An offshore and harbour service company inspects ship hulls, quay walls, intakes and tunnels. Hired divers and hired vehicles are often not there when a job comes up, so it wants its own small tethered underwater ROV, which it will build and repair itself. Two people must be able to launch it from a workboat. The pilot needs live video, light, side-scan sonar to both sides, and control ahead, up and down, in turning and sideways. If power fails, the vehicle must come up by itself.

It works from the company's surface console and tether, and carries two side-scan transducers already in stock. Survey tools will change from job to job. This is a premium product: a lost vehicle or a lost day costs more than better parts.

The builder is a small machining and sheet-metal shop. It can pay for a few simple forming tools but no hardened production moulds, and two fitters assemble by hand.

| Need | Target or limit |
|---|---|
| Yearly volume | 25 |
| Depth | 300 m (3 MPa) |
| Water | fresh and sea, -2 to 35 °C |
| Mass in air | 30 kg |
| Size without cables and their moulded tails | 750 x 500 x 480 mm |
| Supply at the vehicle | 109 V AC, 1,100 W; 15 mm tether, 12-contact connector M20 x 1.5 |
| Current to hold against, tether slack | 0.5 m/s, from ahead or abeam |
| Camera tilt | 40° up and down |
| Sonar transducers | two, 190 x 30 x 26 mm, two M4 threads 160 mm apart, aimed 30° below the horizon |
| Added tools | 3 kg in air, two 12 V outlets |
| Pull on the tether | 600 N upward |
| Lift by hand, from the top | 300 N |
| Knock on any thruster | 100 N, sideways or down |
| Service on deck | electronics come out with every outside lead still plugged in |

# The design

## What 300 m and 30 kg ask for

At 3 MPa every dry space is a pressure vessel. The vehicle must also displace slightly more than it weighs, with its lift high and its weight low, or it will not stay upright or surface unpowered. The handling loads are small beside the pressure but act on long, thin parts, so I check those separately.

## One strong hull, lift above it

| Choice | Option | Result |
|---|---|---|
| Buoyancy | One large hull | 35 litres in 475 mm of length needs 306 mm diameter. At equal wall-to-radius ratio the wall is about 12 mm and the tube 14 kg. Lift and weight share one centre. Rejected |
| | Slim hull, two foam floats above | The floats' lift sits 147 mm above the hull's axis. Chosen |
| Structure | Separate box frame | About 6 m of 25 x 25 x 2 aluminium tube, 3 kg, plus a bracket for each tool. Rejected |
| | Channels in the hull itself | About 4 kg of extra metal, but tools and ballast bolt on anywhere along it. Chosen |
| Sideways thrust | Upright pair plus a fifth thruster | 5 x 225 W = 1,125 W, over the supply before any lamp is lit. Rejected |
| | Two vertical thrusters canted 27° | Four thrusters do everything. Chosen |
| Shaft sealing | Oil-filled motor with shaft seal | Needs a pressure compensator, and oil drags on a motor at 16,200 rpm. Rejected |
| | Magnetic coupling through a fixed can | Static seals only. Chosen |

The frame would be lighter; it loses because each tool needs its own bracket.

## A hull that is also the rail

The hull is 170 mm outside and 138 mm inside, with sixteen T-channels, fourteen of them deep enough for the M6 nuts. Under a full-depth channel 6 mm of wall remains, and 5 mm at the seal seats. Hoop stress there is 3 x 75 / 5 = 45 MPa, against about 240 MPa yield. A bare 6 mm ring would buckle near 69,000 / 3.56 x (6/72)³ = 11 MPa, without help from the ribs.

The rear closure is 18 mm thick over a 117 mm opening: 1.24 x 3 x (58.5/18)² = 39 MPa, roughly doubled beside the tether hole. Water pressure pushes both ends shut, so eight M5 screws hold the stern and two draw latches the bow. Air squeezed by a leak at depth could throw the bow off before anyone reaches a plain vent plug: two 300 N latches let go at 600 / 15,400 = 0.04 MPa. A relief valve in the stern therefore opens by itself at 0.02 MPa, and a key opens it by hand before the latches are freed.

The dome is acrylic, 9.5 mm thick and 70 mm in outside radius: 3 x 70 / (2 x 9.5) = 11 MPa.

## Thrusters with nothing rotating through a seal

Each propeller takes 186 W at 2,700 rpm, which is 0.66 N·m. A 6:1 planetary reducer asks 0.11 N·m of a motor rated 0.12, before gear losses, which have to be measured. The gears are good for 1.5 N·m, and the coupling slips at 1.3, twice the working torque. The stainless can between the magnets has a 1 mm wall: 3 x 11.1 / 1 = 33 MPa.

With half the shaft power reaching the water through 2,950 mm² of disc, momentum gives (2.95)^⅓ x 186^⅔ = 47 N each. That makes about 94 N ahead, and 2 x 47 x sin 27° = 43 N sideways.

The horizontal pair sits in sheet saddles on the hull's side channels. A 100 N downward knock gives 8.3 N·m at the arm's bend; over 40 x 3 mm that is 140 MPa. At the foot's screw holes 8.7 N·m on 26.8 x 3 mm makes 215 MPa, and annealed 316 yields at about 205. The duct stands on four M4 struts. A 100 N side knock puts about 35 N on each at some 26 mm, or 300 MPa at the thread root; at the aft rim it also tips the duct, which makes about 420 MPa. Annealed 316 would yield, so the rod is cold-drawn.

## Floats that set the cant

Each float is a 3 mm skin filled with rigid foam: 1,975 g at 320 kg/m³ is 6.2 litres, a net lift of 4.2 kg. Two waists sit in bolted yokes. A flat under each waist lies on a flat in the lower yoke, so the 27° cannot drift. The lamps sit in the float noses with water flowing round them.

## Camera, sonar and ballast

The camera tilts 45° each way, driven by a micro servo through a parallel link. Lens and board need about 0.016 N·m; the servo is rated 0.06. At full upward tilt the lens clears the bow opening by 7 mm.

The sonars hang on brackets on the skids. Eight steel plates in two stacks slide along the bottom channel for trim.

## Materials and processes at 25 a year

| Pieces | Material | Process, and what it asks |
|---|---|---|
| Hull | 6061-T6 | own extrusion, 12 m a year; constant section, machined ends |
| Closures, thruster housings, end shields, lamps | 6061-T6 | turned, then drilled; round shapes |
| Dome | acrylic | hot sheet drawn over a tool; a round heel, seat faced flat |
| Barriers | 316 stainless | turned |
| Saddles, tether clevis | 316 stainless | laser-cut, bent |
| Chassis tray, sonar brackets | 5052-H32 | laser-cut, bent |
| Hubs, ducts | acetal | turned |
| Propellers | PA12 | laser-sintered; no tool for either hand |
| Skids, yokes | HDPE | routed from plate |
| Keel blocks, guide rings | acetal | routed from plate |
| Float skins | PVC | rotational moulding; even wall, openings routed later |
| Float cores | polyurethane | poured round straight-drawing mandrels |

Motors, gear sets, couplings, bearings, seals, connectors, latches, lamp bulbs, camera, servo and sensors are bought.

## Power and leads

A rectifier cooled by the rear closure makes 150 V DC nominal. Four thrusters and two lamps can ask for 4 x 225 + 2 x 150 = 1,200 W, so the controller caps the total at 1,100 W. All leads meet at the stern. Thruster, lamp and accessory plugs have 6, 5 and 8 contacts, so none of these fits another's port.

## Assembly and service

Thrusters, floats, stern and electronics chassis are built as units. Rail nuts slide into the channels from the bow end before either closure goes on. The chassis slides in from the bow, and its plug mates as it comes home. Skids, side thrusters and the float module follow. Two latches free the dome end, and the chassis comes out forward with the outside leads untouched. Four M6 screws and four plugs free the float module.

## Check against the brief

| Target | Verdict |
|---|---|
| 300 m | To be tested: metal stresses are low, but dome creep, foam crush and the lamps' quartz windows, at 1.19 x 3 x (13.5 / 6.35)² = 16 MPa, need a pressure test |
| Fresh and sea water | Met with more ballast: sea water lifts 35.5 x 0.025 = 0.9 kg more, which takes five extra plates. They aren't in the parts list yet: two for one stack, with M6 x 40 screws, and three for the other, with M6 x 45 |
| -2 to 35 °C | To be tested, above all at the transistor that sheds up to 13 W into the chassis tray |
| 30 kg | Missed: estimated 34.8 kg, and about 1 kg more when trimmed for sea water |
| Size | Met: about 661 x 444 x 424 mm |
| 1,100 W | Met once the cap is 1,084 W, which leaves 16 W for the rectifier; full thrust and full light are not available together |
| 0.5 m/s current | To be tested; at a drag coefficient of 1, 125 Pa on about 0.11 m² is 14 N ahead, and on 0.22 m² it is 28 N abeam, against 94 and 43 N of thrust; the heel limit leaves the lightened vehicle only 25 N abeam, a miss until cant or righting moment changes |
| Tilt 40° | Met: 45° |
| Sonar | Met: both aim 30° below the horizon |
| 3 kg of tools | Missed for dense tools: removing all ballast frees only about 1.5 kg in fresh water. Such a tool must bring its own foam, up to (3 - 1.5) / 0.68 = 2.2 litres, which adds 0.7 kg in air. Two 12 V outlets are fitted |
| 600 N pull | Met: 87 MPa in the clevis base, which yields at about 205 |
| 300 N lift | Met: about 7 MPa in the lower yoke, and 8 MPa at the vehicle's own 341 N; HDPE yields at about 25 |
| 100 N knock | Missed at the feet of the saddle arms, which need thicker or cold-rolled sheet; the struts have the next least margin and are to be tested |
| Surfaces unpowered | To be tested: estimated 0.7 kg light in fresh water, less 0.2 kg at 35 °C and what the foam loses when squeezed at depth |
| Electronics out, leads in | Met for the chassis with its boards and camera; the rectifier and each thruster's own driver board stay in place, and whether the buyer allows that has to be asked |
| Cost | Not costed |
| Launch by two | To be tried on a workboat, at up to 35.8 / 2 = 18 kg each without added tools |
| 25 a year | No hardened moulds; whether a mill will extrude only 12 m a year is still to be asked |

The mass miss is built into the shape. The outside displaces about 35.5 litres, so a lighter vehicle would only need more ballast; smaller floats are the way down. Each kilogram of aluminium saved weighs 0.63 kg in water and also spares 0.63 x 0.32 / 0.68 = 0.30 kg of foam, so with the sea-water ballast about 5.8 / 1.30 = 4.5 kg of metal must go. The hull's twelve unused channels hold at most 12/16 x 4 = 3 kg of it, so other parts must be thinned too. That costs places for tools, and the smaller floats give up 0.63 x 4.5 x 9.81 = 28 N of lift at 147 mm, or 4 N·m of righting moment. The canted thrust lines cross 136 mm below the hull's axis, so a sideways command also rolls the vehicle: 43 N x 136 mm is 6 N·m about the hull's axis, while the righting moment is at most about 350 N x 32 mm = 11 N·m, and only 7 with the smaller floats. The controller must therefore limit sideways thrust to keep the heel, which the compass module reads, within 35°. A current abeam pushes at the middle of the side area, (0.083 x 147 - 0.055 x 125) / 0.22 = 24 mm above the axis. Over that 160 mm arm the lightened vehicle has only 7 x sin 35° / 0.16 = 25 N; the 28 N would take 4.5 N·m and heel it by about 40°. Cant or righting moment must change first, and the current test must be run on that vehicle.

The model that follows still has the heavy hull with its full-size floats, and no foam for tools. The weight still to be lost holds up its release: hull section, thinner parts, float size, cant and heel have to be worked out together. The foam's shape and place have to be worked out with the first dense tool; the buyer hasn't yet said whether it can wait until then.

design.py (build123d, millimetres) builds the pieces and their assembly, and ends with product, the parts list, where each made piece names the folder of its shop programs. Its other words: bodies: what moves as one, the first standing still; joins: how the copies of a body hold; joints: a tree, each at 0 in the pose drawn; loops: pins that close a linkage; couples: gears, screws, belts and cables; cables: drawn only; order: each copy with the way it comes from, and how far; show: about six seconds of the product at work; yearly: how many are made in a year; spec: the ratings, loads, sizes and flows of such a product; drives: what moves each axis; tools: tool points with their payload; balances: it walks, flies, swims or balances. Part 1 of 4:

FILE: design.py
"""Tethered inspection ROV with twin floats and four magnetically coupled thrusters."""
import functools
import math

from build123d import *


# Stations run aft from the face of the dome ring; angles about the hull run from the top toward port.
PITCH = {2: 0.4, 2.5: 0.45, 3: 0.5, 4: 0.7, 5: 0.8, 6: 1, 12: 1.5, 20: 1.5}
TAP_DRILL = {2: 1.6, 2.5: 2.05, 3: 2.5, 4: 3.3, 5: 4.2, 6: 5, 12: 10.5, 20: 18.5}
CLEAR = {2: 2.2, 2.5: 2.9, 3: 3.4, 4: 4.5, 5: 5.5, 6: 6.6}
WASHER = {5: (5.3, 10, 1), 6: (6.4, 12, 1.6)}  # ISO 7089: bore, outside, thickness
LARGE_WASHER = (6.4, 18, 1.6)  # ISO 7093
BREAK = 0.3  # broken edge
LEAD = 0.5  # lead-in chamfer

# Hull: an extrusion with T-channels all round
HULL_D = 170
HULL_BORE = 138
HULL_FRONT, HULL_REAR, HULL_EDGE = 22, 497, 1.5
CHANNELS = 16
CHANNEL_MOUTH, CHANNEL_LIP = 6.6, 3
CHANNEL_W, CHANNEL_H, CHANNEL_R = 12.5, 7, 0.6
JACK_ANGLES, JACK_CHANNEL_H = (90, 270), 4  # the two channels in line with the jacking screws are shallow, so that the whole of each tip bears on metal
SEAL_BORE, SEAL_DEPTH, SEAL_LEAD = 140, 20, 1  # H8 seats for the closures
SEAL_LEAD_ANGLE, SEAL_STEP_ANGLE = 15, 30  # the O-ring's lead-in, and the chassis's from the seat into the bore
KEY_RIB = (4, 3)  # width and height; it runs along the bottom of the bore and keeps the chassis level
RAIL = math.sqrt(HULL_D**2 - CHANNEL_MOUTH**2) / 2  # a flat foot rests on the lips of a channel at this radius
RAIL_NUT, RAIL_NUT_R = (40, 11, 6), 2
RAIL_PITCH = 26
RAIL_HOLES = (-RAIL_PITCH / 2, RAIL_PITCH / 2)
RAIL_PAD = 105  # radius of the screw seats in yokes and keel blocks
PAD_SLEEVE, PAD_HOLE = (12, 19.9), 11.9  # pressed into them, and a little shorter than the plastic is thick: the screws clamp it on the channel's lips
TRIM_X, TRIM_PLATES, TRIM_PLATE, TRIM_R = (190, 350), 4, (80, 70, 5), 5  # two stacks of weights, which slide along the keel's channel

# Dome, ring, carrier and rear closure
RING_D, RING_BORE, RING_T = 165, 134.4, 10
RING_PCD, RING_SCREWS, RING_SEAT, RING_SINK = 150, 12, 3.5, 7.5
DOME_R, DOME_WALL, DOME_CENTRE = 70, 9.5, 32
DOME_FLANGE_D, DOME_FLANGE_T = 142, 6
DOME_SEAT = RING_T + DOME_FLANGE_T
DOME_HEEL, DOME_STOCK = 12, 3  # the radius of the sheet's bend, and how much of it is faced away for a flat seat
DOME_SEAL = (130, 3)  # O-ring bore and cord
DOME_GROOVE_W, DOME_GROOVE_H = 4, 2.3
THROAT = 117
SPIGOT_D, SPIGOT_L = 139.9, 18
HULL_SEAL, HULL_RING = (134.5, 3.5), 131  # the groove's floor and the cord; the O-ring's free bore, which is stretched onto it
HULL_GROOVE_W, HULL_GROOVE_AT = 4.8, 7.2
CLOSURE_T, CLOSURE_WALL = 12, 18
CLOSURE_FACE = HULL_REAR + CLOSURE_T
CLOSURE_FLOOR = CLOSURE_FACE - CLOSURE_WALL
CLOSURE_PCD = 155
CLOSURE_ANGLES = [90 * k + side * 180 / CHANNELS for k in range(4) for side in (-1, 1)]
CLOSURE_THREAD = 16  # depth in the hull
PORT_PCD = 96
PORTS = ["depth", "sonar", "port lamp", "port vertical", "port thruster", "lower spare", "starboard thruster", "starboard vertical", "starboard lamp", "upper spare"]
PORT_D, TETHER_PORT_D = 12, 20  # M12 x 1.5 and M20 x 1.5 bulkhead threads
VENT_AT, VENT_HEAD = (0, -28), (17, 7)
FACE_CORD, FACE_GROOVE = 1.5, (2, 1.15)  # O-ring under each bulkhead fitting
DOWEL_D, DOWEL_L, DOWEL_SUNK, DOWEL_PCD = 4, 24, 8, 127  # they centre the chassis before its plug meets the socket
EARTH_AT, EARTH_THREAD = (-31, 0), 6  # blind hole inside the closure
LUG_T, LUG_REACH, LUG_H, TOOTHED_WASHER = 0.8, 7, 9, (4.3, 8, 0.5)
BOND_WASHER = (5.3, 10, 0.6)  # its teeth cut through the anodising, so that the closure's screws earth the hull
BRIDGE_AT, BRIDGE_THREAD = (26, 0), 10.5  # the rectifier sheds its 16 W through the closure into the water
BRIDGE, BRIDGE_TABS, BRIDGE_TAB = (28.6, 28.6, 11), 16.6, (6.35, 0.8, 22)
ANODE, ANODE_AT, ANODE_SEAT, ANODE_THREAD = (25, 20), (69, 234), (10, 10), 7.5  # its radius and angle on the closure; the screw's pocket and grip
CONNECTOR_BOSS, PLUG_BORE, PLUG_WAY = (14, 15), 13.6, 7  # the rubber plugs grip the connectors
PLUG_D, PLUG_SLEEVE = 20, (24, 4, 30)  # the locking sleeve's diameter and ends
SONAR_BARREL, SONAR_SLEEVE = (26, 48), (32, 37)  # the sonar connector's diameter and length; the diameter and the mouth of the sleeve that screws onto it
BOOT_AT, BOOT_D, BOOT_L, BOOT_BEND, BOOT_DROOP, BOOT_SPLICE, TWIN_LEAD = 68, 15, 90, 24, 27, (18, 45, 70), (12.8, 6.8)  # the sonar plug's tail; the splice's diameter and ends
LATCH_X = 68
LATCH_BASE, LATCH_TAIL, LATCH_PIVOT, BAIL_PIVOT, BAIL_WIRE = (46, 16, 3), 20, (-20, 10), (-6, 8.5), 2.5
CLEVIS_X, CLEVIS_L, CLEVIS_GAP, CLEVIS_H, CLEVIS_PIN, CLEVIS_R, CLEVIS_SLEEVE = 200, 42, 22, 34, 25, 12, 9.5
BRACKET_T, BRACKET_R = 3, 3  # sheet and its inside bend radius

# Skids: sizes in the outer face, as (station, distance down from the top edge)
SKID_T, SKID_H, SKID_SPLAY, SKID_EDGE = 32, 122, 20, 4
SKID_TOP = (73, 53)  # the top edge, outboard of and below the hull's axis
SKID_OUTLINE = [(-84, 0, 6), (-84, 22, 20), (-22, SKID_H, 28), (510, SKID_H, 28), (574, 7, 6), (484, 7, 30), (460, 0, 30)]  # with corner radii
SKID_SLOTS = [[(-31, 34), (-1, 34), (30, 86), (0, 86)], [(490, 32), (520, 32), (491, 84), (461, 84)]]
SKID_SLOT_R = 8.5
SKID_FACETS, SKID_GAP = (129, 143), 0.3  # the seat's two bevels face the hull at these angles
KEEL_X, KEEL_T, KEEL_DEPTH = (116, 275, 434), 44, 126
KEEL_ARCH, KEEL_THREAD = (24, 38), 15
SKID_ROWS = (24, 50)
SKID_POCKET, SKID_POCKET_ROW, SKID_POCKET_R = (114, 84, 15), 64, 10  # in the inner face, between the keel blocks
AXIS_Z = SKID_TOP[1] + (SKID_H - SKID_EDGE) * math.cos(math.radians(SKID_SPLAY)) + (SKID_T - SKID_EDGE) * math.sin(math.radians(SKID_SPLAY)) + SKID_EDGE

# Side-scan sonar
SONAR_X, SONAR = 365, (190, 30, 26)
SONAR_FACE = (178, 17, 3)
SONAR_HEADS, SONAR_HEAD = (174, 22), 3  # the screws that close its case
SONAR_DIP = 30  # below the horizon
SONAR_APEX, SONAR_SEAT = 87.5, 29  # where the bracket's legs meet, down the skid; the case's middle from there
SONAR_BRACKET_L, SONAR_FOOT, SONAR_LEG = 186, 30, 43
SONAR_ROW, SONAR_BOLTS, SONAR_SCREWS = 66, (-40, 40), (-80, 80)
CLINCH_HOLE = 6.4  # self-clinching nut M5

# Horizontal thruster saddles
SADDLE_X, SADDLE_ANGLE, SADDLE_W = 70, 112.5, 40
THRUSTER_UP, THRUSTER_OUT = 40.5, 78.5  # the thruster's axis from its channel
ARM_HEEL, ARM_REACH, ARM_SCREW = 9, 85, 65
CRADLE_L, CRADLE_TOE, CRADLE_WING, CRADLE_KNEE, CRADLE_LIP, CRADLE_LIP_ANGLE = 82, 5, 10, 16, 11, 45
BAND_W, BAND_T, BAND_PITCH, BAND_SLOTS = 12.7, 0.7, 56, (12, 8)  # the worm's slots: count and degrees apart
PLUG_LEAN, PLUG_AXIS, PLUG_TAIL = 31, -14, 92

# Floats and yokes
FLOAT_X, FLOAT_Y, FLOAT_Z = 245, 144, 147
FLOAT_D, FLOAT_MIDDLE, FLOAT_END, FLOAT_NOSE = 146, 208, 100, 302  # half the parallel body, the elliptic end, the nose flat
FLOAT_SKIN, CORE_BOND = 3, 0.2
FLOAT_SEAM = (2, 0.3)  # width and height of the ridge that the mould's parting leaves
YOKE_OFFSET, YOKE_T, YOKE_SPLIT, YOKE_EDGE = 130.5, 51, 2, 1.5
WAIST_D = 112
WAIST_FLAT, FLAT_W, FLAT_R = 50, 51.6, 10  # a flat under each waist lies on one in the lower yoke, and sets the cant
WAIST_W, WAIST_EDGE, WAIST_ROOT = 54, 2, 1
YOKE_DIP, YOKE_NOTCH = (50, 30, 42), (45, 27)  # half widths at the mouth and the floor; the hand grip's height
YOKE_CORNER = 9
YOKE_SPARES, SPARE_THREAD = [(-66, 13), (-114, 13)], 14  # two screws on top of the rear yoke take an accessory
YOKE_BOLT, YOKE_SEAT, YOKE_POCKET, KEY_WAY = 63, 23, 14, 8
YOKE_BOLTS = [(side * (FLOAT_Y + YOKE_BOLT), at) for side in (-1, 1) for at in RAIL_HOLES] + [(side * (FLOAT_Y - YOKE_BOLT), 0) for side in (-1, 1)]
CANT, TUNNEL_D = 27, 110
VERTICAL_NOSE = -90  # the vertical thruster's nose from the float's axis
MOUNT_TOP, MOUNT_T, MOUNT_D, MOUNT_ARM, MOUNT_REACH = -48, 16, 60, 16, 82
MOUNT_LUG, MOUNT_PINCH, MOUNT_SLIT, MOUNT_PLAY = (22, 42), 35, 3, 0.06
MOUNT_SCREW, MOUNT_SINK, MOUNT_SEAT = 74, 11, 42
LOCATOR, LOCATOR_HOLE = (3, 10), 3.2  # one nose screw is long, and places the thruster in its collar
MOUNT_TUBE = (8, 1)  # diameter and wall; the screws clamp on it and spare the foam

# Lamps: depths from the float's nose
LAMP_D, LAMP_FRONT, LAMP_REAR = 38, 1, 92
LAMP_THREAD, LAMP_PITCH, BEZEL_END = 35, 1, 8
BEZEL_NOTCH = (3, 1.5)  # for a face spanner
WINDOW_D, WINDOW_T, LAMP_MOUTH = 31, 6.35, 27
LAMP_SEAL_D, LAMP_SEAL_W, LAMP_SEAL_LEAD = 33.3, 2, 1  # the window's gland, and the length of the ring's lead-in
REFLECTOR_END, BULB = 38, (12, 32)
BULB_PIP = (3, 1.5)
SOCKET_D, SOCKET_AT, SOCKET_END, SOCKET_FLANGE, SOCKET_PITCH = 16, 49, 62, (30, 12, 2), 24
LAMP_NECK, LAMP_ROOM_AT, LAMP_JOINT = 15, 48, 76  # the housing screws off its base at the joint, and leaves the bulb standing free
BASE_THREAD, BASE_THREAD_END, BASE_SEAT_D, BASE_GROOVE_AT, BASE_SEAL = 32, 68, 34, 72, (31.6, 1.5)
BASE_RING = 31  # the O-ring's free bore
BASE_ROOM, BASE_TAPPED, THERMISTOR, THERMAL_FUSE = (19, 78), 6, (2.8, 5, 2.5), (3, 6, 7)  # the wires' room and its floor
LAMP_POCKET, LAMP_RIM = 41, 1.5  # water flows along the lamp and out by the lead's way
LAMP_RIBS, LAMP_RIB, LAMP_SEAT = 3, (6, 10), 30  # only its tail lies on ribs
LAMP_SCREW, LAMP_SCREW_AT, LAMP_GROOVE, LAMP_BUSH = (5, 20), 84, (35, 6), (10, 20, 22)  # a set screw from below holds it; the bush's diameter, length and seat
GLAND_ROOM, LAMP_WAY, LAMP_WAY_AT, LAMP_WAY_LEAN = 24, 26, 64, 6.5  # the lead's way passes its plug, and its mandrel draws out through the nose

# Thruster: stations from its nose
BODY_D, NOSE_D, NOSE_L = 48, 24, 26
TAPER_AT, TAIL_AT, TAIL_D = 112, 127, 39
NOSE_MOUTH_D, NOSE_MOUTH_END, NOSE_SCREW, NOSE_SCREW_AT = 43, 33, (3, 4), 30  # the cap is pushed straight on, and two set screws enter its groove
NOSE_SEAT_D, NOSE_END, NOSE_GROOVE_AT, NOSE_SEAL, NOSE_RING = 42, 41, 37, (39.6, 1.5), 38.5  # the groove's floor and the cord; the O-ring's free bore
GROOVE_W, THREAD_RELIEF, FINE_PITCH = 2, 1.6, 1
NOSE_ROOM, NOSE_WALL = (35, 25), (17, 10)
TIE, TIE_PCD, TIE_ANGLE, TIE_TAPPED = (2, 45), 36, 130, 7.5  # two screws run through shields, stator and thrust plate, and key and clamp them to the ring gear
CASE_EARTH_AT, CASE_EARTH_TURN = (15.5, 335), 52  # the earth screw's radius and angle on the front shield, and the way its lug points
CASE_WASHER, CASE_LUG = (2.7, 5.5, 0.4), (0.5, 7, 2.2)  # toothed; the lug's sheet, its reach and its barrel's diameter
SHIELD_T, SHIELD_BORE, SHIELD_PCD, SHIELD_SKIRT = 6, 10, 28, 37
MOTOR_WAY, MOTOR_WAY_AT, DRIVER_NOTCH = (16, 7), (13.5, 55), 5  # the window that passes the motor's plug, its radius and angle
FRONT_SHIELD_AT, REAR_SHIELD_AT = 50, 83
STATOR_D, STATOR_BORE, STACK_AT, STACK_END, WINDING = 40, 20, 60, 78, (32, 3)
ROTOR_D, ROTOR_BORE = 19.2, 7
THRUST_PLATE = 0.3  # the planets run against it
GEAR_AT, SUN_AT, GEAR_END = REAR_SHIELD_AT + SHIELD_T + THRUST_PLATE, 89.5, 102
GEAR_D, GEAR_PRESS, GEAR_ROOM = 39.8, 0.06, 33  # the ring gear is pressed into the housing, down to a shoulder of this bore
GEAR_MODULE, SUN_TEETH, RING_TEETH, SUN_BORE, SUN_FLAT, GEAR_W = 0.3, 20, 100, 4, 1.5, 6
RATIO = 1 + RING_TEETH / SUN_TEETH
MOTOR_BEARING, SHAFT_BEARING = (5, 13, 4), (8, 16, 5)  # 695 and 688
PRELOAD_WASHER = (10, 12.6, 0.2, 0.8)  # bore, outside, sheet and working height; 1.18 high when free
SHAFT_BEARING_AT, BEARING_WALL = (105, 112.5), (14.5, 1.5)  # the shoulder's bore and thickness
SHAFT_FRONT, SHAFT_FLAT, SHAFT_FLAT_END, SHAFT_BODY_D, SHAFT_COLLAR_D = 96.5, 3, 103, 10, 12
CLIP_GROOVE, CLIP_SLOT, CLIP_T = 7.6, 0.9, 0.8  # DIN 471 8 x 0.8
INNER_MAGNET_D, MAGNET_AT, MAGNET_END = 19.4, 139, 161
BARRIER_THREAD, BARRIER_AT, BARRIER_FLANGE, BARRIER_FLATS = 24, 119, (34, 2.5), 32
BARRIER_MOUTH = BARRIER_AT + 1
BARRIER_SEAL, BARRIER_NECK = (26, FACE_CORD), 22.7  # the sea presses the O-ring against the inner wall of its groove
CAN_BORE, CAN_D, CAN_FLOOR, CAN_END = 20.2, 22.2, 162.5, 165
STUB_D, STUB_END, STUB_THREAD = 7.9, 191.3, 10
OUTER_MAGNET, OUTER_MAGNET_L = (23.2, 31), 30.4
HUB_AT, HUB_SLEEVE, HUB_D, CONE_AT, CONE_D, HUB_END = 133, 36, 39, 169, 28.5, 190
HUB_SLOT, HUB_SLOT_END, PROP_KEY, PROP_PLAY = 6, 149.5, (2.3, 10), 0.4  # two keys in the propeller's bore, this high and long, enter two slots through the hub's sleeve
BUSH = (8, 10, 7.5, 15, 1)  # bore, outside, length, flange and its thickness
HUB_FLOOR = CAN_END + 0.3 + BUSH[4]
HUB_RING_D, HUB_RING_BORE, HUB_RING_AT, HUB_RING_END = 41, 25, 130.5, 138.7
HUB_PIN, HUB_PIN_AT = (3, 8, 0.6), 136  # ISO 8752: diameter, length and wall
PROP_AT, PROP_END, PROP_HUB_D, PROP_D, PROP_PITCH, BLADES = 139, 162, 45, 76, 110, 7
BLADE_SECTIONS = [(20.5, 17, 3.2), (30, 20, 2.6), (39, 25, 2)]  # radius, chord, thickness
THRUST_WASHER = (20, 2)
DUCT_D, DUCT_AT, DUCT_END, DUCT_EXIT_D, DUCT_WAIST = 100, 124, 177, 86, (95.6, 149)
DUCT_BORE, DUCT_THROAT, DUCT_EXIT_BORE, DUCT_LIP = 78, (142, 162), 81, 2
STRUTS, STRUT_AT, STRUT_D, STRUT_L, STRUT_TIP = 4, 122, 4, 29.5, 4.5
STRUT_HOLE, STRUT_SLOT = 4.1, (0.8, 1)
STRUT_TAPPED, STRUT_DRILLED = STRUT_TIP + 1.1, STRUT_TIP + 2.2
STRUT_SWEEP = math.degrees(math.atan((BODY_D - TAIL_D) / 2 / (TAIL_AT - TAPER_AT)))
STRUT_ROOT = BODY_D / 2 - (STRUT_AT - TAPER_AT) * math.tan(math.radians(STRUT_SWEEP))
DRIVER_D, DRIVER_STANDOFF = 39, 5
DRIVER_PAD = (18, 14, DRIVER_STANDOFF)  # it covers the bridge's six transistors, which sink 1 into it
BEARING_PRESS, PIN_PRESS, PLAY, SLIP = 0.01, 0.02, 0.03, 0.05  # interferences on the diameter, and the play of a bonded seat and of a spigot

# Electronics chassis: heights from the hull's axis
GUIDE_D, GUIDE_T, GUIDE_CHORD, GUIDE_SCREW = 136, 8, -35, (22, -44)  # the rings clear a bore that is 1 under size
GUIDE_LEAD, GUIDE_NOTCH, GUIDE_HOLE, GUIDE_SINK = 1, (5, 5), DOWEL_D + 0.2, 6.5
CHASSIS_GAP, BUFFER = 4, (8, 5)  # two rubber buffers bridge the gap to the dome carrier and keep the chassis home
GUIDE_X = (HULL_FRONT + SPIGOT_L + CHASSIS_GAP, HULL_REAR - SPIGOT_L - GUIDE_T)
PROBE, PROBE_AT, PROBE_REACH = (9, 12, 5), (60, 170), 7  # a leak probe in the bilge at each end: its radius and angle, and its pins' reach
TRAY_T, TRAY_R, TRAY_TOP, TRAY_W, TRAY_LIP, TRAY_TAB = 2, 2, -27.6, 112, 12, (64, 24)
TRAY_FRONT, TRAY_REAR, TRAY_RELIEF = GUIDE_X[0] + GUIDE_T, GUIDE_X[1], 8
BOARD_T, BOARD_W, BOARD_R, STANDOFF, BOARD_HOLE = 1.6, 104, 3, 20, 3.2
BOARD_Z = TRAY_TOP + STANDOFF
CONTROL_SPAN, POWER_SPAN = (24, 180), (188, 428)
CONTROL_HOLES = [(x, y) for x in (72, 172) for y in (-44, 44)]
POWER_HOLES = [(x, y) for x in (196, 300, 404) for y in (-44, 44)]
# The transistor that limits the converters' input is bolted to the tray, which is its heat sink; its sizes run from its hole
FOLLOWER_AT, FOLLOWER_HOLE = (262, -14), 3.7
FOLLOWER_TAB, FOLLOWER_EYE, FOLLOWER_CASE, FOLLOWER_LEGS = (10, 15.5, 1.3), 2.8, (9.2, 4.5), (2.54, 13, 2.5)  # TO-220; the legs' pitch, length and height
FOLLOWER_PAD, FOLLOWER_BUSH = (12, 18, 1.5), (6.1, 1.2, 4)  # the bush's flange and its shank's length
# DIN 41612 type F: the plug on the power board meets the socket on the stern as the chassis slides home
DRAWER_X, DRAWER_H, DRAWER_HOLE = 425, 14.8, 2.85
DRAWER_PLUG, DRAWER_PLUG_PITCH, DRAWER_EAR, DRAWER_SHROUD = (84, 1.5, 4), 88.9, (94, 6), (87.5, 10)  # width and reach each way from the screws; width and height; width and reach
DRAWER_NOSE, DRAWER_FLANGE, DRAWER_BACK, DRAWER_PITCH, DRAWER_STANDOFF = (81, 12, 11.5), (95, 3), (82, 15), 90, 50
DRAWER_PLUG_HOLES = [(DRAWER_X, side * DRAWER_PLUG_PITCH / 2) for side in (-1, 1)]
DRAWER_Z = BOARD_Z + BOARD_T + DRAWER_H / 2
DRAWER_POSTS, DRAWER_THREAD = [(DRAWER_Z, side * DRAWER_PITCH / 2) for side in (-1, 1)], 7
CAMERA_NOTCH = (76, 8)  # its station and corner radius
TILT_X, TILT_Z, TILT = 52, 4, 45
CAMERA_SQUARE, CAMERA_POSTS, CAMERA_SPACER, LENS_D, LENS_L = 42, 32, 3, 28, 36
LENS_HOLDER, LENS_MOUNT = (30, 8), (25.4, 0.794, 4)  # CS mount: 1-32 UN, 4 long
CHEEK_T, CHEEK_GAP, CHEEK_H, CHEEK_FRONT, CHEEK_REAR, CAMERA_WAY = 1.5, 44, 44, 12, 11, 10
POST, POST_SCREWS, POST_THREAD = (20, 8.5, 16), (-6.5, 6.5), 7
PIVOT_D, PIVOT_L, PIVOT_HOLE, SLIP_WASHER, PIVOT_PLAY = 4, 10, 3.1, 0.8, 0.3
CHEEK_Y = CHEEK_GAP / 2 + CHEEK_T
POST_Y = CHEEK_Y + SLIP_WASHER + PIVOT_PLAY + POST[1] / 2
PIVOT_H = TILT_Z - BOARD_Z - BOARD_T
# A micro servo behind the camera tilts it by a parallel link; its sizes run from the underside of its ears
SERVO_AT, CRANK = (84, 6), 14  # its axis, aft of and above the pivot; the radius of both of the link's pins
SERVO_CASE, SERVO_DOWN, SERVO_MIDDLE, SERVO_EARS, SERVO_PITCH = (22.8, 12.2, 22.7), 15.9, -5.3, (32.3, 2.5), 27.8
SERVO_COLLAR, SERVO_SPLINE, SERVO_LEAD = (11.6, 10.8), (4.8, 13.8), -11.9
HORN_HUB, HORN_TOP, HORN_T, HORN_W = (7.2, 11.3), 15, 1.5, 5.5
SERVO_BLOCK, SERVO_FOOT, SERVO_THREAD = (36, 6, 22), 20, 6
SERVO_HOLES = [(TILT_X + SERVO_AT[0] + SERVO_MIDDLE + side * SERVO_FOOT / 2, HORN_TOP - CHEEK_Y + SERVO_BLOCK[1] / 2) for side in (-1, 1)]
LINK_L, LINK_W, LINK_T, LINK_PIN = math.hypot(*SERVO_AT), 6, 1.5, (3, 2)  # the shoulder's diameter and length
COMPASS_AT, COMPASS_SQUARE, COMPASS_PITCH, COMPASS_STANDOFF = (96, 20), 26, 20, 40
COMPASS_HOLES = [(COMPASS_AT[0] + k * COMPASS_PITCH / 2, COMPASS_AT[1] - k * COMPASS_PITCH / 2) for k in (-1, 1)]
# Keyed headers, as (station, y)
POWER_LINK, FOLLOWER_SOCKET = (195, 0), (262, 34)
VH_BASE, VH_LOCK, VH_PITCH, VH_PIN, VH_HOLE = (11.8, 8.5, 3.2), (6, 1.2, 9.4), 3.96, (1.14, 3.7, 10.9), 1.7  # JST VH; the pins' side and their reach each way
FOLLOWER_PINS = [(FOLLOWER_SOCKET[0] + k * VH_PITCH, FOLLOWER_SOCKET[1]) for k in (-1, 0, 1)]
CONTROL_SOCKETS = {"link": (173, 0), "camera": (104, -14), "compass": (132, 22), "servo": (160, 6), "front probe": (96, -44), "rear probe": (156, -44)}
DRIVER_SOCKETS = {"supply": (-1, -10.5), "motor": (0, 11.6)}
LINK_PINS = ["VIDEO_P", "VIDEO_N", "GND", "GND", "+12V", "+12V", "ORDERS", "REPLIES", "DEPTH", "DATA_A", "DATA_B"]
BUS_VOLTS = 150

UP = (Align.CENTER, Align.CENTER, Align.MIN)
DOWN = (Align.CENTER, Align.CENTER, Align.MAX)


def sin(degrees):
    return math.sin(math.radians(degrees))


def cos(degrees):
    return math.cos(math.radians(degrees))


def tan(degrees):
    return math.tan(math.radians(degrees))


def polar(radius, degrees):
    return radius * cos(degrees), radius * sin(degrees)


def half_section(*corners):
    """The half section of a turned piece about Z, from corners (diameter, z) or (diameter, z, chamfer)."""
    spots, points = [Vector(c[0] / 2, c[1]) for c in corners], []
    for k, (corner, spot) in enumerate(zip(corners, spots)):
        if len(corner) == 3:
            points += [spot + (other - spot).normalized() * corner[2] for other in (spots[k - 1], spots[(k + 1) % len(spots)])]
        else:
            points.append(spot)
    with BuildSketch(Plane.XZ) as section:
        Polygon(*points, align=None)
    return section.sketch


def rounded_outline(corners, plane=Plane.XY):
    """A polygon from corners (x, y, radius)."""
    with BuildSketch(plane) as outline:
        Polygon(*[c[:2] for c in corners], align=None)
        for x, y, radius in corners:
            if radius:
                fillet(outline.vertices().sort_by_distance((x, y, 0))[0], radius)
    return outline.sketch


def bent_section(centre_line, thickness, radius, plane=Plane.YZ):
    """The section of a bent sheet, from the corners of its centre line and the inside radius."""
    with BuildSketch(plane) as section:
        with BuildLine():
            FilletPolyline(*centre_line, radius=radius + thickness / 2)
        trace(line_width=thickness)
    return section.sketch


# ---------------------------------------------------------------- pressure hull

def hull_section():
    with BuildSketch() as section:
        Circle(HULL_D / 2)
        Circle(HULL_BORE / 2, mode=Mode.SUBTRACT)
        with Locations((-HULL_BORE / 2, 0)):
            RectangleRounded(2 * KEY_RIB[1], KEY_RIB[0], CHANNEL_R)
        for angle in [360 / CHANNELS * k for k in range(CHANNELS)]:
            height = JACK_CHANNEL_H if angle in JACK_ANGLES else CHANNEL_H
            with PolarLocations(HULL_D / 2 - CHANNEL_LIP - height / 2, 1, angle):
                RectangleRounded(height, CHANNEL_W, CHANNEL_R, mode=Mode.SUBTRACT)
        with PolarLocations(HULL_D / 2, CHANNELS):
            Rectangle(2 * CHANNEL_LIP + 1, CHANNEL_MOUTH, mode=Mode.SUBTRACT)
    return section.sketch


def make_hull():
    clear = HULL_BORE - 2 * KEY_RIB[1]
    lead, step = SEAL_LEAD / tan(SEAL_LEAD_ANGLE), SEAL_DEPTH + (SEAL_BORE - clear) / 2 / tan(SEAL_STEP_ANGLE)
    with BuildPart() as hull:
        extrude(Pos(0, 0, HULL_FRONT) * hull_section(), HULL_REAR - HULL_FRONT)
        for end, way in ((HULL_FRONT, 1), (HULL_REAR, -1)):
            seat = half_section((0, end), (SEAL_BORE + 2 * SEAL_LEAD, end), (SEAL_BORE, end + way * lead), (SEAL_BORE, end + way * SEAL_DEPTH), (clear, end + way * step), (0, end + way * step))
            revolve(seat, Axis.Z, mode=Mode.SUBTRACT)
            revolve(half_section((HULL_D - 2 * HULL_EDGE, end), (HULL_D + 2, end), (HULL_D + 2, end + way * (HULL_EDGE + 1))), Axis.Z, mode=Mode.SUBTRACT)
        with Locations(*[(*polar(CLOSURE_PCD / 2, a), HULL_REAR) for a in CLOSURE_ANGLES]):
            Cylinder(5 / 2, CLOSURE_THREAD, align=DOWN, mode=Mode.SUBTRACT)
            Cylinder(TAP_DRILL[5] / 2, CLOSURE_THREAD + 3, align=DOWN, mode=Mode.SUBTRACT)
    return hull.part


def spigot(shoulder, way):
    """Corners of a closure's spigot with its O-ring groove, from the shoulder into the hull."""
    groove = [shoulder + way * HULL_GROOVE_AT, shoulder + way * (HULL_GROOVE_AT + HULL_GROOVE_W)]
    return [(SPIGOT_D, shoulder), (SPIGOT_D, groove[0]), (HULL_SEAL[0], groove[0]), (HULL_SEAL[0], groove[1]), (SPIGOT_D, groove[1]), (SPIGOT_D, shoulder + way * SPIGOT_L, 1)]


def dome_as_formed():
    """The room under the formed sheet, whose flange lies DOME_STOCK behind the seat."""
    inside, plate = DOME_R - DOME_WALL, DOME_SEAT + DOME_STOCK
    with BuildSketch(Plane.XZ) as room:
        with Locations((0, DOME_CENTRE)):
            Circle(inside)
        with Locations((0, plate)):
            Rectangle(4 * DOME_R, 2 * DOME_R, align=(Align.CENTER, Align.MIN))
        split(bisect_by=Plane.YZ)
        fillet(room.vertices().sort_by_distance((inside, plate, 0))[0], DOME_HEEL)
    return room.sketch


def make_dome():
    with BuildPart() as dome:
        with Locations((0, 0, DOME_CENTRE)):
            Sphere(DOME_R)
        split(bisect_by=Plane.XY.offset(RING_T), keep=Keep.BOTTOM)
        with Locations((0, 0, RING_T)):
            Cylinder(DOME_FLANGE_D / 2, DOME_FLANGE_T, align=UP)
        revolve(dome_as_formed(), Axis.Z, mode=Mode.SUBTRACT)
    return dome.part


JACKS = [polar(RING_PCD / 2, angle) for angle in JACK_ANGLES]


def make_dome_ring():
    with BuildPart() as ring:
        revolve(half_section((RING_BORE, 0, 1), (RING_D, 0, 1), (RING_D, RING_T, LEAD), (RING_BORE, RING_T, LEAD)), Axis.Z)
        with PolarLocations(RING_PCD / 2, RING_SCREWS, 180 / RING_SCREWS):
            Cylinder(CLEAR[4] / 2, RING_T, align=UP, mode=Mode.SUBTRACT)
            Cylinder(RING_SINK / 2, RING_SEAT, align=UP, mode=Mode.SUBTRACT)
        with PolarLocations(RING_PCD / 2, 2):  # latch keepers
            Hole(4 / 2)
        with Locations(*JACKS):
            Hole(CLEAR[5] / 2)
    return ring.part


def dome_groove():
    with BuildSketch(Plane.XY.offset(DOME_SEAT)) as groove:
        Circle(DOME_SEAL[0] / 2 + DOME_GROOVE_W)
        Circle(DOME_SEAL[0] / 2, mode=Mode.SUBTRACT)
    return groove.sketch


def make_dome_carrier():
    recess = DOME_FLANGE_D + 0.4
    with BuildPart() as carrier:
        revolve(half_section((THROAT, DOME_SEAT, LEAD), (recess, DOME_SEAT), (recess, RING_T, LEAD), (RING_D, RING_T, LEAD), (RING_D, HULL_FRONT, LEAD),
                             *spigot(HULL_FRONT, 1), (THROAT, HULL_FRONT + SPIGOT_L, LEAD)), Axis.Z)
        extrude(dome_groove(), DOME_GROOVE_H, mode=Mode.SUBTRACT)
        with PolarLocations(RING_PCD / 2, RING_SCREWS, 180 / RING_SCREWS):
            Hole(4 / 2)
        with Locations(*JACKS):  # the jacking screws push it off the hull's end
            Hole(5 / 2)
    return carrier.part


def port_at(name):
    return polar(PORT_PCD / 2, 360 / len(PORTS) * PORTS.index(name))


PORT_HOLES = [*map(port_at, PORTS), VENT_AT]
FLOOR_THREADS = [(4, [EARTH_AT], EARTH_THREAD), (5, [BRIDGE_AT], BRIDGE_THREAD), (2.5, DRAWER_POSTS, DRAWER_THREAD)]


def make_rear_closure():
    with BuildPart() as closure:
        revolve(half_section((0, CLOSURE_FACE), (RING_D, CLOSURE_FACE, 1), (RING_D, HULL_REAR, LEAD), *spigot(HULL_REAR, -1),
                             (THROAT, HULL_REAR - SPIGOT_L, LEAD), (THROAT, CLOSURE_FLOOR), (0, CLOSURE_FLOOR)), Axis.Z)
        Hole(TETHER_PORT_D / 2, CLOSURE_FACE + 1)
        with Locations(*[(*at, CLOSURE_FLOOR) for at in PORT_HOLES]):
            Cylinder(PORT_D / 2, CLOSURE_WALL, align=UP, mode=Mode.SUBTRACT)
        with Locations(*[(*polar(CLOSURE_PCD / 2, a), HULL_REAR) for a in CLOSURE_ANGLES]):
            Cylinder(CLEAR[5] / 2, CLOSURE_T, align=UP, mode=Mode.SUBTRACT)
        with Locations((0, 0, HULL_REAR - SPIGOT_L)), PolarLocations(DOWEL_PCD / 2, 2, 90):
            Cylinder((DOWEL_D - PIN_PRESS) / 2, DOWEL_SUNK + 1, align=UP, mode=Mode.SUBTRACT)
        for d, places, depth in FLOOR_THREADS:
            with Locations(*[(*at, CLOSURE_FLOOR) for at in places]):
                Cylinder(d / 2, depth, align=UP, mode=Mode.SUBTRACT)
                Cylinder(TAP_DRILL[d] / 2, depth + 1.5, align=UP, mode=Mode.SUBTRACT)
        with Locations((*polar(*ANODE_AT), CLOSURE_FACE)):
            Cylinder(5 / 2, ANODE_THREAD, align=DOWN, mode=Mode.SUBTRACT)
            Cylinder(TAP_DRILL[5] / 2, ANODE_THREAD + 1.5, align=DOWN, mode=Mode.SUBTRACT)
    return closure.part


def make_anode():
    """It wastes in place of the aluminium, which the leads' earth cores and the closure's screws bond to it."""
    with BuildPart() as anode:
        revolve(half_section((CLEAR[5], 0), (ANODE[0], 0), (*ANODE, 3), (ANODE_SEAT[0], ANODE[1]), ANODE_SEAT, (CLEAR[5], ANODE_SEAT[1])), Axis.Z)
    return anode.part


def make_rail_nut():
    with BuildPart() as nut:
        with BuildSketch():
            RectangleRounded(*RAIL_NUT[:2], RAIL_NUT_R)
            with Locations(*[(x, 0) for x in RAIL_HOLES]):
                Circle(6 / 2, mode=Mode.SUBTRACT)
        extrude(amount=RAIL_NUT[2])
    return nut.part


def make_pad_sleeve():
    d, length = PAD_SLEEVE
    with BuildPart() as sleeve:
        revolve(half_section((CLEAR[6], 0), (d, 0), (d, length, LEAD), (CLEAR[6], length)), Axis.Z)
    return sleeve.part


def trim_outline():
    with BuildSketch() as outline:
        RectangleRounded(*TRIM_PLATE[:2], TRIM_R)
        with Locations(*[(x, 0) for x in RAIL_HOLES]):
            Circle(CLEAR[6] / 2, mode=Mode.SUBTRACT)
    return outline.sketch


def make_trim_weight():
    with BuildPart() as weight:
        extrude(trim_outline(), TRIM_PLATE[2])
    return weight.part


CLEVIS_LINE = [(side * (CLEVIS_GAP + BRACKET_T) / 2, z) for side, z in ((-1, CLEVIS_H), (-1, BRACKET_T / 2), (1, BRACKET_T / 2), (1, CLEVIS_H))]


def make_tether_clevis():
    with BuildPart() as clevis:
        extrude(bent_section(CLEVIS_LINE, BRACKET_T, BRACKET_R), CLEVIS_L / 2, both=True)
        fillet(clevis.edges().filter_by(Axis.Y).group_by(Axis.Z)[-1], CLEVIS_R)
        with Locations(*[(x, 0) for x in RAIL_HOLES]):
            Hole(CLEAR[6] / 2)
        with Locations(Plane.XZ * Pos(0, CLEVIS_PIN)):
            Hole(CLEAR[6] / 2)
    return clevis.part


def make_clevis_sleeve():
    """The tether's thimble runs on it, and the bolt clamps on it."""
    with BuildPart() as sleeve:
        revolve(half_section((WASHER[6][0], 0), (CLEVIS_SLEEVE, 0), (CLEVIS_SLEEVE, CLEVIS_GAP, BREAK), (WASHER[6][0], CLEVIS_GAP)), Axis.Z)
    return sleeve.part


# ---------------------------------------------------------------- skids and sonar

def skid_point(down, out=0.0):
    """(outboard, height) from the hull's axis of a point down the skid's outer face and out from it."""
    return SKID_TOP[0] + down * sin(SKID_SPLAY) + out * cos(SKID_SPLAY), -SKID_TOP[1] - down * cos(SKID_SPLAY) + out * sin(SKID_SPLAY)


def skid_facet(angle):
    """A bevel of the seat in the skid's section (y up the face, z out of it): a point on it and its normal toward the hull."""
    outboard, height = (HULL_D / 2 + SKID_GAP) * sin(angle) - SKID_TOP[0], (HULL_D / 2 + SKID_GAP) * cos(angle) + SKID_TOP[1]
    point = Vector(0, height * cos(SKID_SPLAY) - outboard * sin(SKID_SPLAY), outboard * cos(SKID_SPLAY) + height * sin(SKID_SPLAY))
    return point, Vector(0, -cos(angle + SKID_SPLAY), -sin(angle + SKID_SPLAY))


def skid_outline():
    return rounded_outline([(x, -down, radius) for x, down, radius in SKID_OUTLINE])


def skid_slots():
    return [rounded_outline([(x, -down, SKID_SLOT_R) for x, down in slot]) for slot in SKID_SLOTS]


SKID_HOLES = [(x, -down) for x in KEEL_X for down in SKID_ROWS]
SONAR_HOLES = [(SONAR_X + x, -SONAR_ROW) for x in SONAR_BOLTS]
SKID_POCKETS = [((fore + aft) / 2, -SKID_POCKET_ROW) for fore, aft in zip(KEEL_X, KEEL_X[1:])]


@functools.cache
def make_port_skid():
    with BuildPart() as hull_room:
        Box(1400, 200, 200)
        for point, normal in map(skid_facet, SKID_FACETS):
            split(bisect_by=Plane(point, z_dir=normal))
    with BuildPart() as skid:
        extrude(skid_outline(), SKID_T, dir=(0, 0, -1))
        for slot in skid_slots():
            extrude(slot, SKID_T, dir=(0, 0, -1), mode=Mode.SUBTRACT)
        fillet(skid.edges().filter_by(Plane.XY), SKID_EDGE)
        add(hull_room.part, mode=Mode.SUBTRACT)
        with BuildSketch(Plane.XY.offset(-SKID_T)), Locations(*SKID_POCKETS):
            RectangleRounded(*SKID_POCKET[:2], SKID_POCKET_R)
        extrude(amount=SKID_POCKET[2], mode=Mode.SUBTRACT)
        with Locations(*SKID_HOLES):
            Hole(CLEAR[6] / 2)
        with Locations(*SONAR_HOLES):
            Hole(CLEAR[5] / 2)
    return skid.part


def make_starboard_skid():
    with BuildPart() as skid:
        add(mirror(make_port_skid(), Plane.XY, mode=Mode.PRIVATE))
    return skid.part


def keel_outline():
    top, foot = skid_point(0, -SKID_T), skid_point((KEEL_DEPTH + skid_point(0, -SKID_T)[1]) / cos(SKID_SPLAY), -SKID_T)
    half = [(*top, 0), (*foot, 4), (KEEL_ARCH[1], -KEEL_DEPTH, 4), (KEEL_ARCH[0], -RAIL_PAD, YOKE_CORNER)]
    with BuildSketch() as outline:
        add(rounded_outline(half + [(-y, z, r) for y, z, r in half[::-1]]))
        Circle(HULL_D / 2, mode=Mode.SUBTRACT)
        fillet(outline.vertices().group_by(Axis.Y)[-1], 2)
    return outline.sketch


def keel_holes():
    """Mouth and inward direction of the tapped holes for the skids' screws."""
    return [(Vector(side * skid_point(down, -SKID_T)[0], skid_point(down, -SKID_T)[1], 0), Vector(-side * cos(SKID_SPLAY), -sin(SKID_SPLAY), 0)) for side in (-1, 1) for down in SKID_ROWS]


def make_keel_block():
    with BuildPart() as block:
        extrude(keel_outline(), KEEL_T / 2, both=True)
        with Locations(*[Plane(mouth, z_dir=way) for mouth, way in keel_holes()]):
            Cylinder(6 / 2, KEEL_THREAD, align=UP, mode=Mode.SUBTRACT)
            Cylinder(TAP_DRILL[6] / 2, KEEL_THREAD + 3, align=UP, mode=Mode.SUBTRACT)
        with Locations(*[Plane.XZ * Pos(0, z) for z in RAIL_HOLES]):
            Hole(PAD_HOLE / 2, KEEL_DEPTH)
    return block.part


SONAR_WEDGE = SKID_SPLAY + SONAR_DIP
SONAR_BACK = Plane((0, *polar(SONAR_SEAT, SONAR_WEDGE)), x_dir=(1, 0, 0), z_dir=(0, -sin(SONAR_WEDGE), cos(SONAR_WEDGE)))
_knee = (BRACKET_T / 2 / math.tan(math.radians(SONAR_WEDGE / 2)), BRACKET_T / 2)
SONAR_LINE = [(SONAR_FOOT, _knee[1]), _knee, tuple(a + b for a, b in zip(_knee, polar(SONAR_LEG - _knee[0], SONAR_WEDGE)))]


def make_sonar_bracket():
    with BuildPart() as bracket:
        extrude(bent_section(SONAR_LINE, BRACKET_T, BRACKET_R), SONAR_BRACKET_L / 2, both=True)
        with Locations(*[(x, SONAR_APEX - SONAR_ROW) for x in SONAR_BOLTS]):
            Hole(CLINCH_HOLE / 2, BRACKET_T + 1)
        with Locations(SONAR_BACK), Locations(*[(x, 0) for x in SONAR_SCREWS]):
            Cylinder(CLEAR[4] / 2, 2 * BRACKET_T + 1, mode=Mode.SUBTRACT)
    return bracket.part


def make_sonar_case():
    with BuildPart() as case:
        Box(*SONAR, align=UP)
        fillet(case.edges(), 2)
        with Locations((0, 0, SONAR[2])):
            Box(*SONAR_FACE, align=DOWN, mode=Mode.SUBTRACT)
            with GridLocations(*SONAR_HEADS, 2, 2):
                Cylinder(SONAR_HEAD / 2 + 0.2, 1, align=DOWN, mode=Mode.SUBTRACT)
                Cylinder(SONAR_HEAD / 2, 1, align=DOWN)
                Box(SONAR_HEAD, 0.5, 0.5, align=DOWN, mode=Mode.SUBTRACT)
        with Locations(*[(x, 0) for x in SONAR_SCREWS]):
            Cylinder(4 / 2, 8, align=UP, mode=Mode.SUBTRACT)
    return case.part


def make_sonar_face():
    with BuildPart() as face:
        with Locations((0, 0, SONAR[2] - SONAR_FACE[2])):
            Box(*SONAR_FACE[:2], SONAR_FACE[2] - 0.5, align=UP)
    return face.part


# ---------------------------------------------------------------- thruster saddles

_floor = BODY_D / 2 + BRACKET_T / 2
ARM_WEB = THRUSTER_UP - _floor - BRACKET_T
ARM_LINE = [(-ARM_HEEL, BRACKET_T / 2), (ARM_WEB, BRACKET_T / 2), (ARM_WEB, ARM_REACH)]
CRADLE_LINE = [(-_floor, CRADLE_TOE), (-_floor, -_floor), (CRADLE_KNEE, -_floor), (CRADLE_KNEE + CRADLE_LIP * cos(CRADLE_LIP_ANGLE), -_floor + CRADLE_LIP * sin(CRADLE_LIP_ANGLE))]


def make_thruster_arm():
    with BuildPart() as arm:
        extrude(bent_section(ARM_LINE, BRACKET_T, BRACKET_R), SADDLE_W / 2, both=True)
        with Locations(*[(x, 0) for x in RAIL_HOLES]):
            Hole(CLEAR[6] / 2)
        with Locations(*[Plane.XZ * Pos(x, ARM_SCREW) for x in RAIL_HOLES]):
            Hole(CLEAR[4] / 2)
    return arm.part


def make_thruster_cradle():
    with BuildPart() as cradle:
        extrude(bent_section(CRADLE_LINE, BRACKET_T, BRACKET_R), SADDLE_W / 2, both=True)
        extrude(bent_section(CRADLE_LINE[:2] + [(CRADLE_WING, -_floor)], BRACKET_T, BRACKET_R), CRADLE_L / 2, both=True)
        with Locations(*[Plane.XZ.offset(_floor) * Pos(x, ARM_SCREW - THRUSTER_OUT) for x in RAIL_HOLES]):
            Cylinder(CLEAR[4] / 2, 2 * BRACKET_T, mode=Mode.SUBTRACT)
    return cradle.part

def make_band_clamp():
    """Worm-drive clamp, drawn tight round the motor and its cradle."""
    r, back, bend = BODY_D / 2, BODY_D / 2 + BRACKET_T, BRACKET_R + BRACKET_T
    toe, wing = Vector(-back, CRADLE_TOE), Vector(CRADLE_WING, -back)
    touch = [polar(r, math.degrees(math.atan2(p.Y, p.X) + way * math.acos(r / p.length))) for p, way in ((toe, -1), (wing, 1))]
    with BuildPart() as band:
        with BuildSketch(Plane.YZ):
            with BuildLine():
                Line(touch[0], toe)
                FilletPolyline(toe, (-back, -back), wing, radius=bend)
                Line(wing, touch[1])
                ThreePointArc(touch[1], polar(r, 45), touch[0])
            inside = make_face()
            offset(amount=BAND_T)
            add(inside, mode=Mode.SUBTRACT)
        extrude(amount=BAND_W / 2, both=True)
        with Locations(*[Rot(-BAND_SLOTS[1] * (k + 1), 0, 0) * Pos(0, 0, r) for k in range(BAND_SLOTS[0])]):
            Box(BAND_W / 2, 1.2, 4 * BAND_T, mode=Mode.SUBTRACT)
    return band.part


def make_band_worm():
    seat = BODY_D / 2 + BAND_T
    with BuildPart() as worm:
        with Locations((0, -6, seat)):
            Box(BAND_W - 1, 17, 3, align=UP)
        with Locations(Plane.XZ * Pos(0, seat + 4.6, 6)):
            Cylinder(4.5, 19)
        with BuildSketch(Plane.XZ.offset(-3.5)), Locations((0, seat + 4.6)):
            RegularPolygon(4, 6, major_radius=False)
        extrude(amount=-7)
        with Locations((0, 10.5, seat + 4.6)):
            Box(10, 3, 1.2, mode=Mode.SUBTRACT)
    return worm.part


# ---------------------------------------------------------------- thruster

NOSE_CATCH = [NOSE_SCREW_AT + side * (NOSE_SCREW[0] / 2 + 0.1) for side in (-1, 1)]


def make_nose_cap():
    pilot, land, floor = NOSE_MOUTH_D - SLIP, NOSE_SEAT_D - SLIP, NOSE_SEAL[0]
    catch, groove = NOSE_CATCH, (NOSE_GROOVE_AT, NOSE_GROOVE_AT + GROOVE_W)
    with BuildPart() as cap:
        with BuildSketch(Plane.XZ):
            with BuildLine():
                side = TangentArc((BODY_D / 2, NOSE_L), (NOSE_D / 2, 0), tangent=(0, -1))
                Polyline(side @ 1, (0, 0), (0, NOSE_L), side @ 0)
            make_face()
        revolve(axis=Axis.Z)
        revolve(half_section((0, NOSE_L), (pilot, NOSE_L), (pilot, catch[0]), (floor, catch[0]), (floor, catch[1]), (pilot, catch[1]), (pilot, NOSE_MOUTH_END, BREAK), (land, NOSE_MOUTH_END),
                             (land, groove[0]), (floor, groove[0]), (floor, groove[1]), (land, groove[1]), (land, NOSE_END, LEAD), (0, NOSE_END)), Axis.Z)
        revolve(half_section((0, 0), (PORT_D, 0), (PORT_D, NOSE_WALL[1]), (NOSE_ROOM[1], NOSE_WALL[1]), (NOSE_ROOM[0], NOSE_WALL[0]), (NOSE_ROOM[0], NOSE_END), (0, NOSE_END)), Axis.Z, mode=Mode.SUBTRACT)
    return cap.part


STRUT_PLACES = [Rot(0, 0, 360 / STRUTS * (k + 0.5)) * Pos(STRUT_ROOT, 0, STRUT_AT) * Rot(0, 90 - STRUT_SWEEP, 0) for k in range(STRUTS)]
NOSE_SCREW_PLACES = [Rot(0, 0, turn) * Pos(NOSE_SEAL[0] / 2 + NOSE_SCREW[1], 0, NOSE_SCREW_AT) * Rot(0, 90, 0) for turn in (0, 180)]
TIE_HOLES = [polar(TIE_PCD / 2, TIE_ANGLE + turn) for turn in (0, 180)]
SHIELD_THREADS = [(-SHIELD_PCD / 2, 0), (SHIELD_PCD / 2, 0), polar(*CASE_EARTH_AT)]


def barrier_groove():
    with BuildSketch(Plane.XY.offset(TAIL_AT)) as groove:
        Circle(BARRIER_SEAL[0] / 2 + FACE_GROOVE[0])
        Circle(BARRIER_SEAL[0] / 2, mode=Mode.SUBTRACT)
    return groove.sketch


def make_thruster_housing():
    """The ring gear's seat is left bare, and earths it."""
    tail_core, gear, stack = BARRIER_THREAD - 1.1 * FINE_PITCH, GEAR_D - GEAR_PRESS, STATOR_D + SLIP
    _, seat, width = SHAFT_BEARING
    front, rear = SHAFT_BEARING_AT
    with BuildPart() as housing:
        revolve(half_section(
            (BODY_D, NOSE_L, BREAK), (BODY_D, TAPER_AT), (TAIL_D, TAIL_AT),
            (BARRIER_THREAD, TAIL_AT), (BARRIER_THREAD, BARRIER_AT), (tail_core, BARRIER_AT), (tail_core, rear + width - 0.5),
            (seat + PLAY, rear + width - 0.5, BREAK), (seat + PLAY, front), (BEARING_WALL[0], front), (BEARING_WALL[0], front - BEARING_WALL[1]),
            (GEAR_ROOM, front - BEARING_WALL[1]), (GEAR_ROOM, GEAR_END), (gear, GEAR_END), (gear, GEAR_AT + 1.5), (stack, GEAR_AT + LEAD),
            (stack, FRONT_SHIELD_AT + 2), (NOSE_SEAT_D, FRONT_SHIELD_AT),
            (NOSE_SEAT_D, NOSE_MOUTH_END + 1.5), (NOSE_MOUTH_D, NOSE_MOUTH_END), (NOSE_MOUTH_D, NOSE_L, LEAD)), Axis.Z)
        extrude(barrier_groove(), -FACE_GROOVE[1], mode=Mode.SUBTRACT)
        with Locations(*STRUT_PLACES):
            Cylinder(STRUT_D / 2, 2 * STRUT_TAPPED, mode=Mode.SUBTRACT)
            Cylinder(TAP_DRILL[STRUT_D] / 2, STRUT_DRILLED, align=DOWN, mode=Mode.SUBTRACT)
        with Locations(*NOSE_SCREW_PLACES):
            Cylinder(NOSE_SCREW[0] / 2, 2 * NOSE_SCREW[1], mode=Mode.SUBTRACT)
    return housing.part


def shield_section(mouth, way, seat, depth, rim, bore):
    """An end shield whose bearing pocket opens at mouth and runs in along way; its skirt reaches over the winding to the stator's stack at rim."""
    back, floor = mouth + way * SHIELD_T, mouth + way * depth
    return half_section((seat, mouth, BREAK), (SHIELD_SKIRT, mouth), (SHIELD_SKIRT, rim), (STATOR_D, rim, BREAK), (STATOR_D, back, BREAK), (bore, back), (bore, floor), (seat, floor))


FRONT_POCKET = MOTOR_BEARING[2] + PRELOAD_WASHER[3]


def motor_window():
    with BuildSketch(Plane.XY.offset(FRONT_SHIELD_AT)) as window:
        with Locations(polar(*MOTOR_WAY_AT)):
            SlotOverall(*MOTOR_WAY, rotation=MOTOR_WAY_AT[1] + 90)
    return window.sketch


def make_front_shield():
    """Its bearing slides, and the wave washer pushes the shaft against the rear one. Its closed face is the driver's heat sink."""
    with BuildPart() as shield:
        revolve(shield_section(FRONT_SHIELD_AT + SHIELD_T, -1, MOTOR_BEARING[1] + PLAY, FRONT_POCKET, STACK_AT, 0), Axis.Z)
        extrude(motor_window(), SHIELD_T, mode=Mode.SUBTRACT)
        with Locations(*[(*at, FRONT_SHIELD_AT) for at in SHIELD_THREADS]):
            Cylinder(2.5 / 2, SHIELD_T, align=UP, mode=Mode.SUBTRACT)
        with Locations(*[(*at, STACK_AT) for at in TIE_HOLES]):
            Hole(CLEAR[TIE[0]] / 2)
    return shield.part


def make_rear_shield():
    with BuildPart() as shield:
        revolve(shield_section(REAR_SHIELD_AT, 1, MOTOR_BEARING[1] - BEARING_PRESS, MOTOR_BEARING[2], STACK_END, SHIELD_BORE), Axis.Z)
        with Locations(*[(*at, STACK_END) for at in TIE_HOLES]):
            Hole(CLEAR[TIE[0]] / 2)
    return shield.part


def thrust_plate_outline():
    with BuildSketch() as outline:
        Circle(GEAR_D / 2)
        Circle(SHIELD_BORE / 2, mode=Mode.SUBTRACT)
        with Locations(*TIE_HOLES):
            Circle(CLEAR[TIE[0]] / 2, mode=Mode.SUBTRACT)
    return outline.sketch


def make_thrust_plate():
    """Hard strip between the planets and the rear shield."""
    with BuildPart() as plate:
        extrude(thrust_plate_outline(), THRUST_PLATE)
    return plate.part


def make_motor_shaft():
    journal, _, width = MOTOR_BEARING
    front, body, end = FRONT_SHIELD_AT + SHIELD_T, ROTOR_BORE - PLAY, SUN_AT + GEAR_W
    with BuildPart() as shaft:
        revolve(half_section((0, front - width), (journal, front - width, BREAK), (journal, front), (body, front, 0.2), (body, STACK_END), (ROTOR_BORE + 2, STACK_END), (ROTOR_BORE + 2, REAR_SHIELD_AT - 2),
                             (ROTOR_BORE, REAR_SHIELD_AT - 1), (ROTOR_BORE, REAR_SHIELD_AT), (journal, REAR_SHIELD_AT), (journal, SUN_AT, 0.2), (SUN_BORE - PLAY, SUN_AT), (SUN_BORE - PLAY, end, BREAK), (0, end)), Axis.Z)
        with Locations((SUN_FLAT, 0, SUN_AT)):
            Box(SUN_BORE, SUN_BORE, GEAR_W, align=(Align.MIN, Align.CENTER, Align.MIN), mode=Mode.SUBTRACT)
    return shaft.part


def make_coupling_shaft():
    journal, _, width = SHAFT_BEARING
    groove, shoulder, seat = SHAFT_BEARING_AT[0], SHAFT_BEARING_AT[1] + width, SHAFT_BODY_D - 0.04
    with BuildPart() as shaft:
        revolve(half_section((0, SHAFT_FRONT), (journal, SHAFT_FRONT, LEAD), (journal, groove - CLIP_SLOT), (CLIP_GROOVE, groove - CLIP_SLOT), (CLIP_GROOVE, groove), (journal, groove), (journal, shoulder),
                             (SHAFT_BODY_D, shoulder), (SHAFT_BODY_D, MAGNET_AT - 4), (SHAFT_COLLAR_D, MAGNET_AT - 3), (SHAFT_COLLAR_D, MAGNET_AT), (seat, MAGNET_AT), (seat, MAGNET_END, LEAD), (0, MAGNET_END)), Axis.Z)
        with Locations((SHAFT_FLAT, 0, SHAFT_FLAT_END)):
            Box(journal, journal, SHAFT_FLAT_END - SHAFT_FRONT, align=(Align.MIN, Align.CENTER, Align.MAX), mode=Mode.SUBTRACT)
    return shaft.part


def make_bearing_spacer():
    bore, start = SHAFT_BEARING[0] + 0.1, SHAFT_BEARING_AT[0] + SHAFT_BEARING[2]
    with BuildPart() as spacer:
        revolve(half_section((bore, start), (SHAFT_BODY_D, start), (SHAFT_BODY_D, SHAFT_BEARING_AT[1]), (bore, SHAFT_BEARING_AT[1])), Axis.Z)
    return spacer.part


def make_barrier():
    """The sealed can between the magnet rotors; its stub carries the propeller."""
    relief, flange = TAIL_AT - GROOVE_W, TAIL_AT + BARRIER_FLANGE[1]
    with BuildPart() as barrier:
        revolve(half_section((CAN_BORE, BARRIER_MOUTH), (BARRIER_THREAD, BARRIER_MOUTH, 0.7), (BARRIER_THREAD, relief), (BARRIER_NECK, relief), (BARRIER_NECK, TAIL_AT), (BARRIER_FLANGE[0], TAIL_AT, BREAK),
                             (BARRIER_FLANGE[0], flange, BREAK), (CAN_D, flange), (CAN_D, CAN_END, LEAD), (STUB_D, CAN_END), (STUB_D, STUB_END, BREAK),
                             (5, STUB_END), (5, STUB_END - STUB_THREAD), (TAP_DRILL[5], STUB_END - STUB_THREAD), (TAP_DRILL[5], STUB_END - STUB_THREAD - 2), (0, STUB_END - STUB_THREAD - 3.3),
                             (0, CAN_FLOOR), (CAN_BORE, CAN_FLOOR)), Axis.Z)
        with Locations((0, 0, TAIL_AT)), PolarLocations(BARRIER_FLATS / 2, 2):
            Box(5, BARRIER_FLANGE[0], BARRIER_FLANGE[1], align=(Align.MIN, Align.CENTER, Align.MIN), mode=Mode.SUBTRACT)
    return barrier.part


HUB_PIN_PLACES = [Rot(0, 0, turn) * Pos(HUB_RING_D / 2 - 0.1, 0, HUB_PIN_AT) * Rot(0, 90, 0) for turn in (90, 270)]
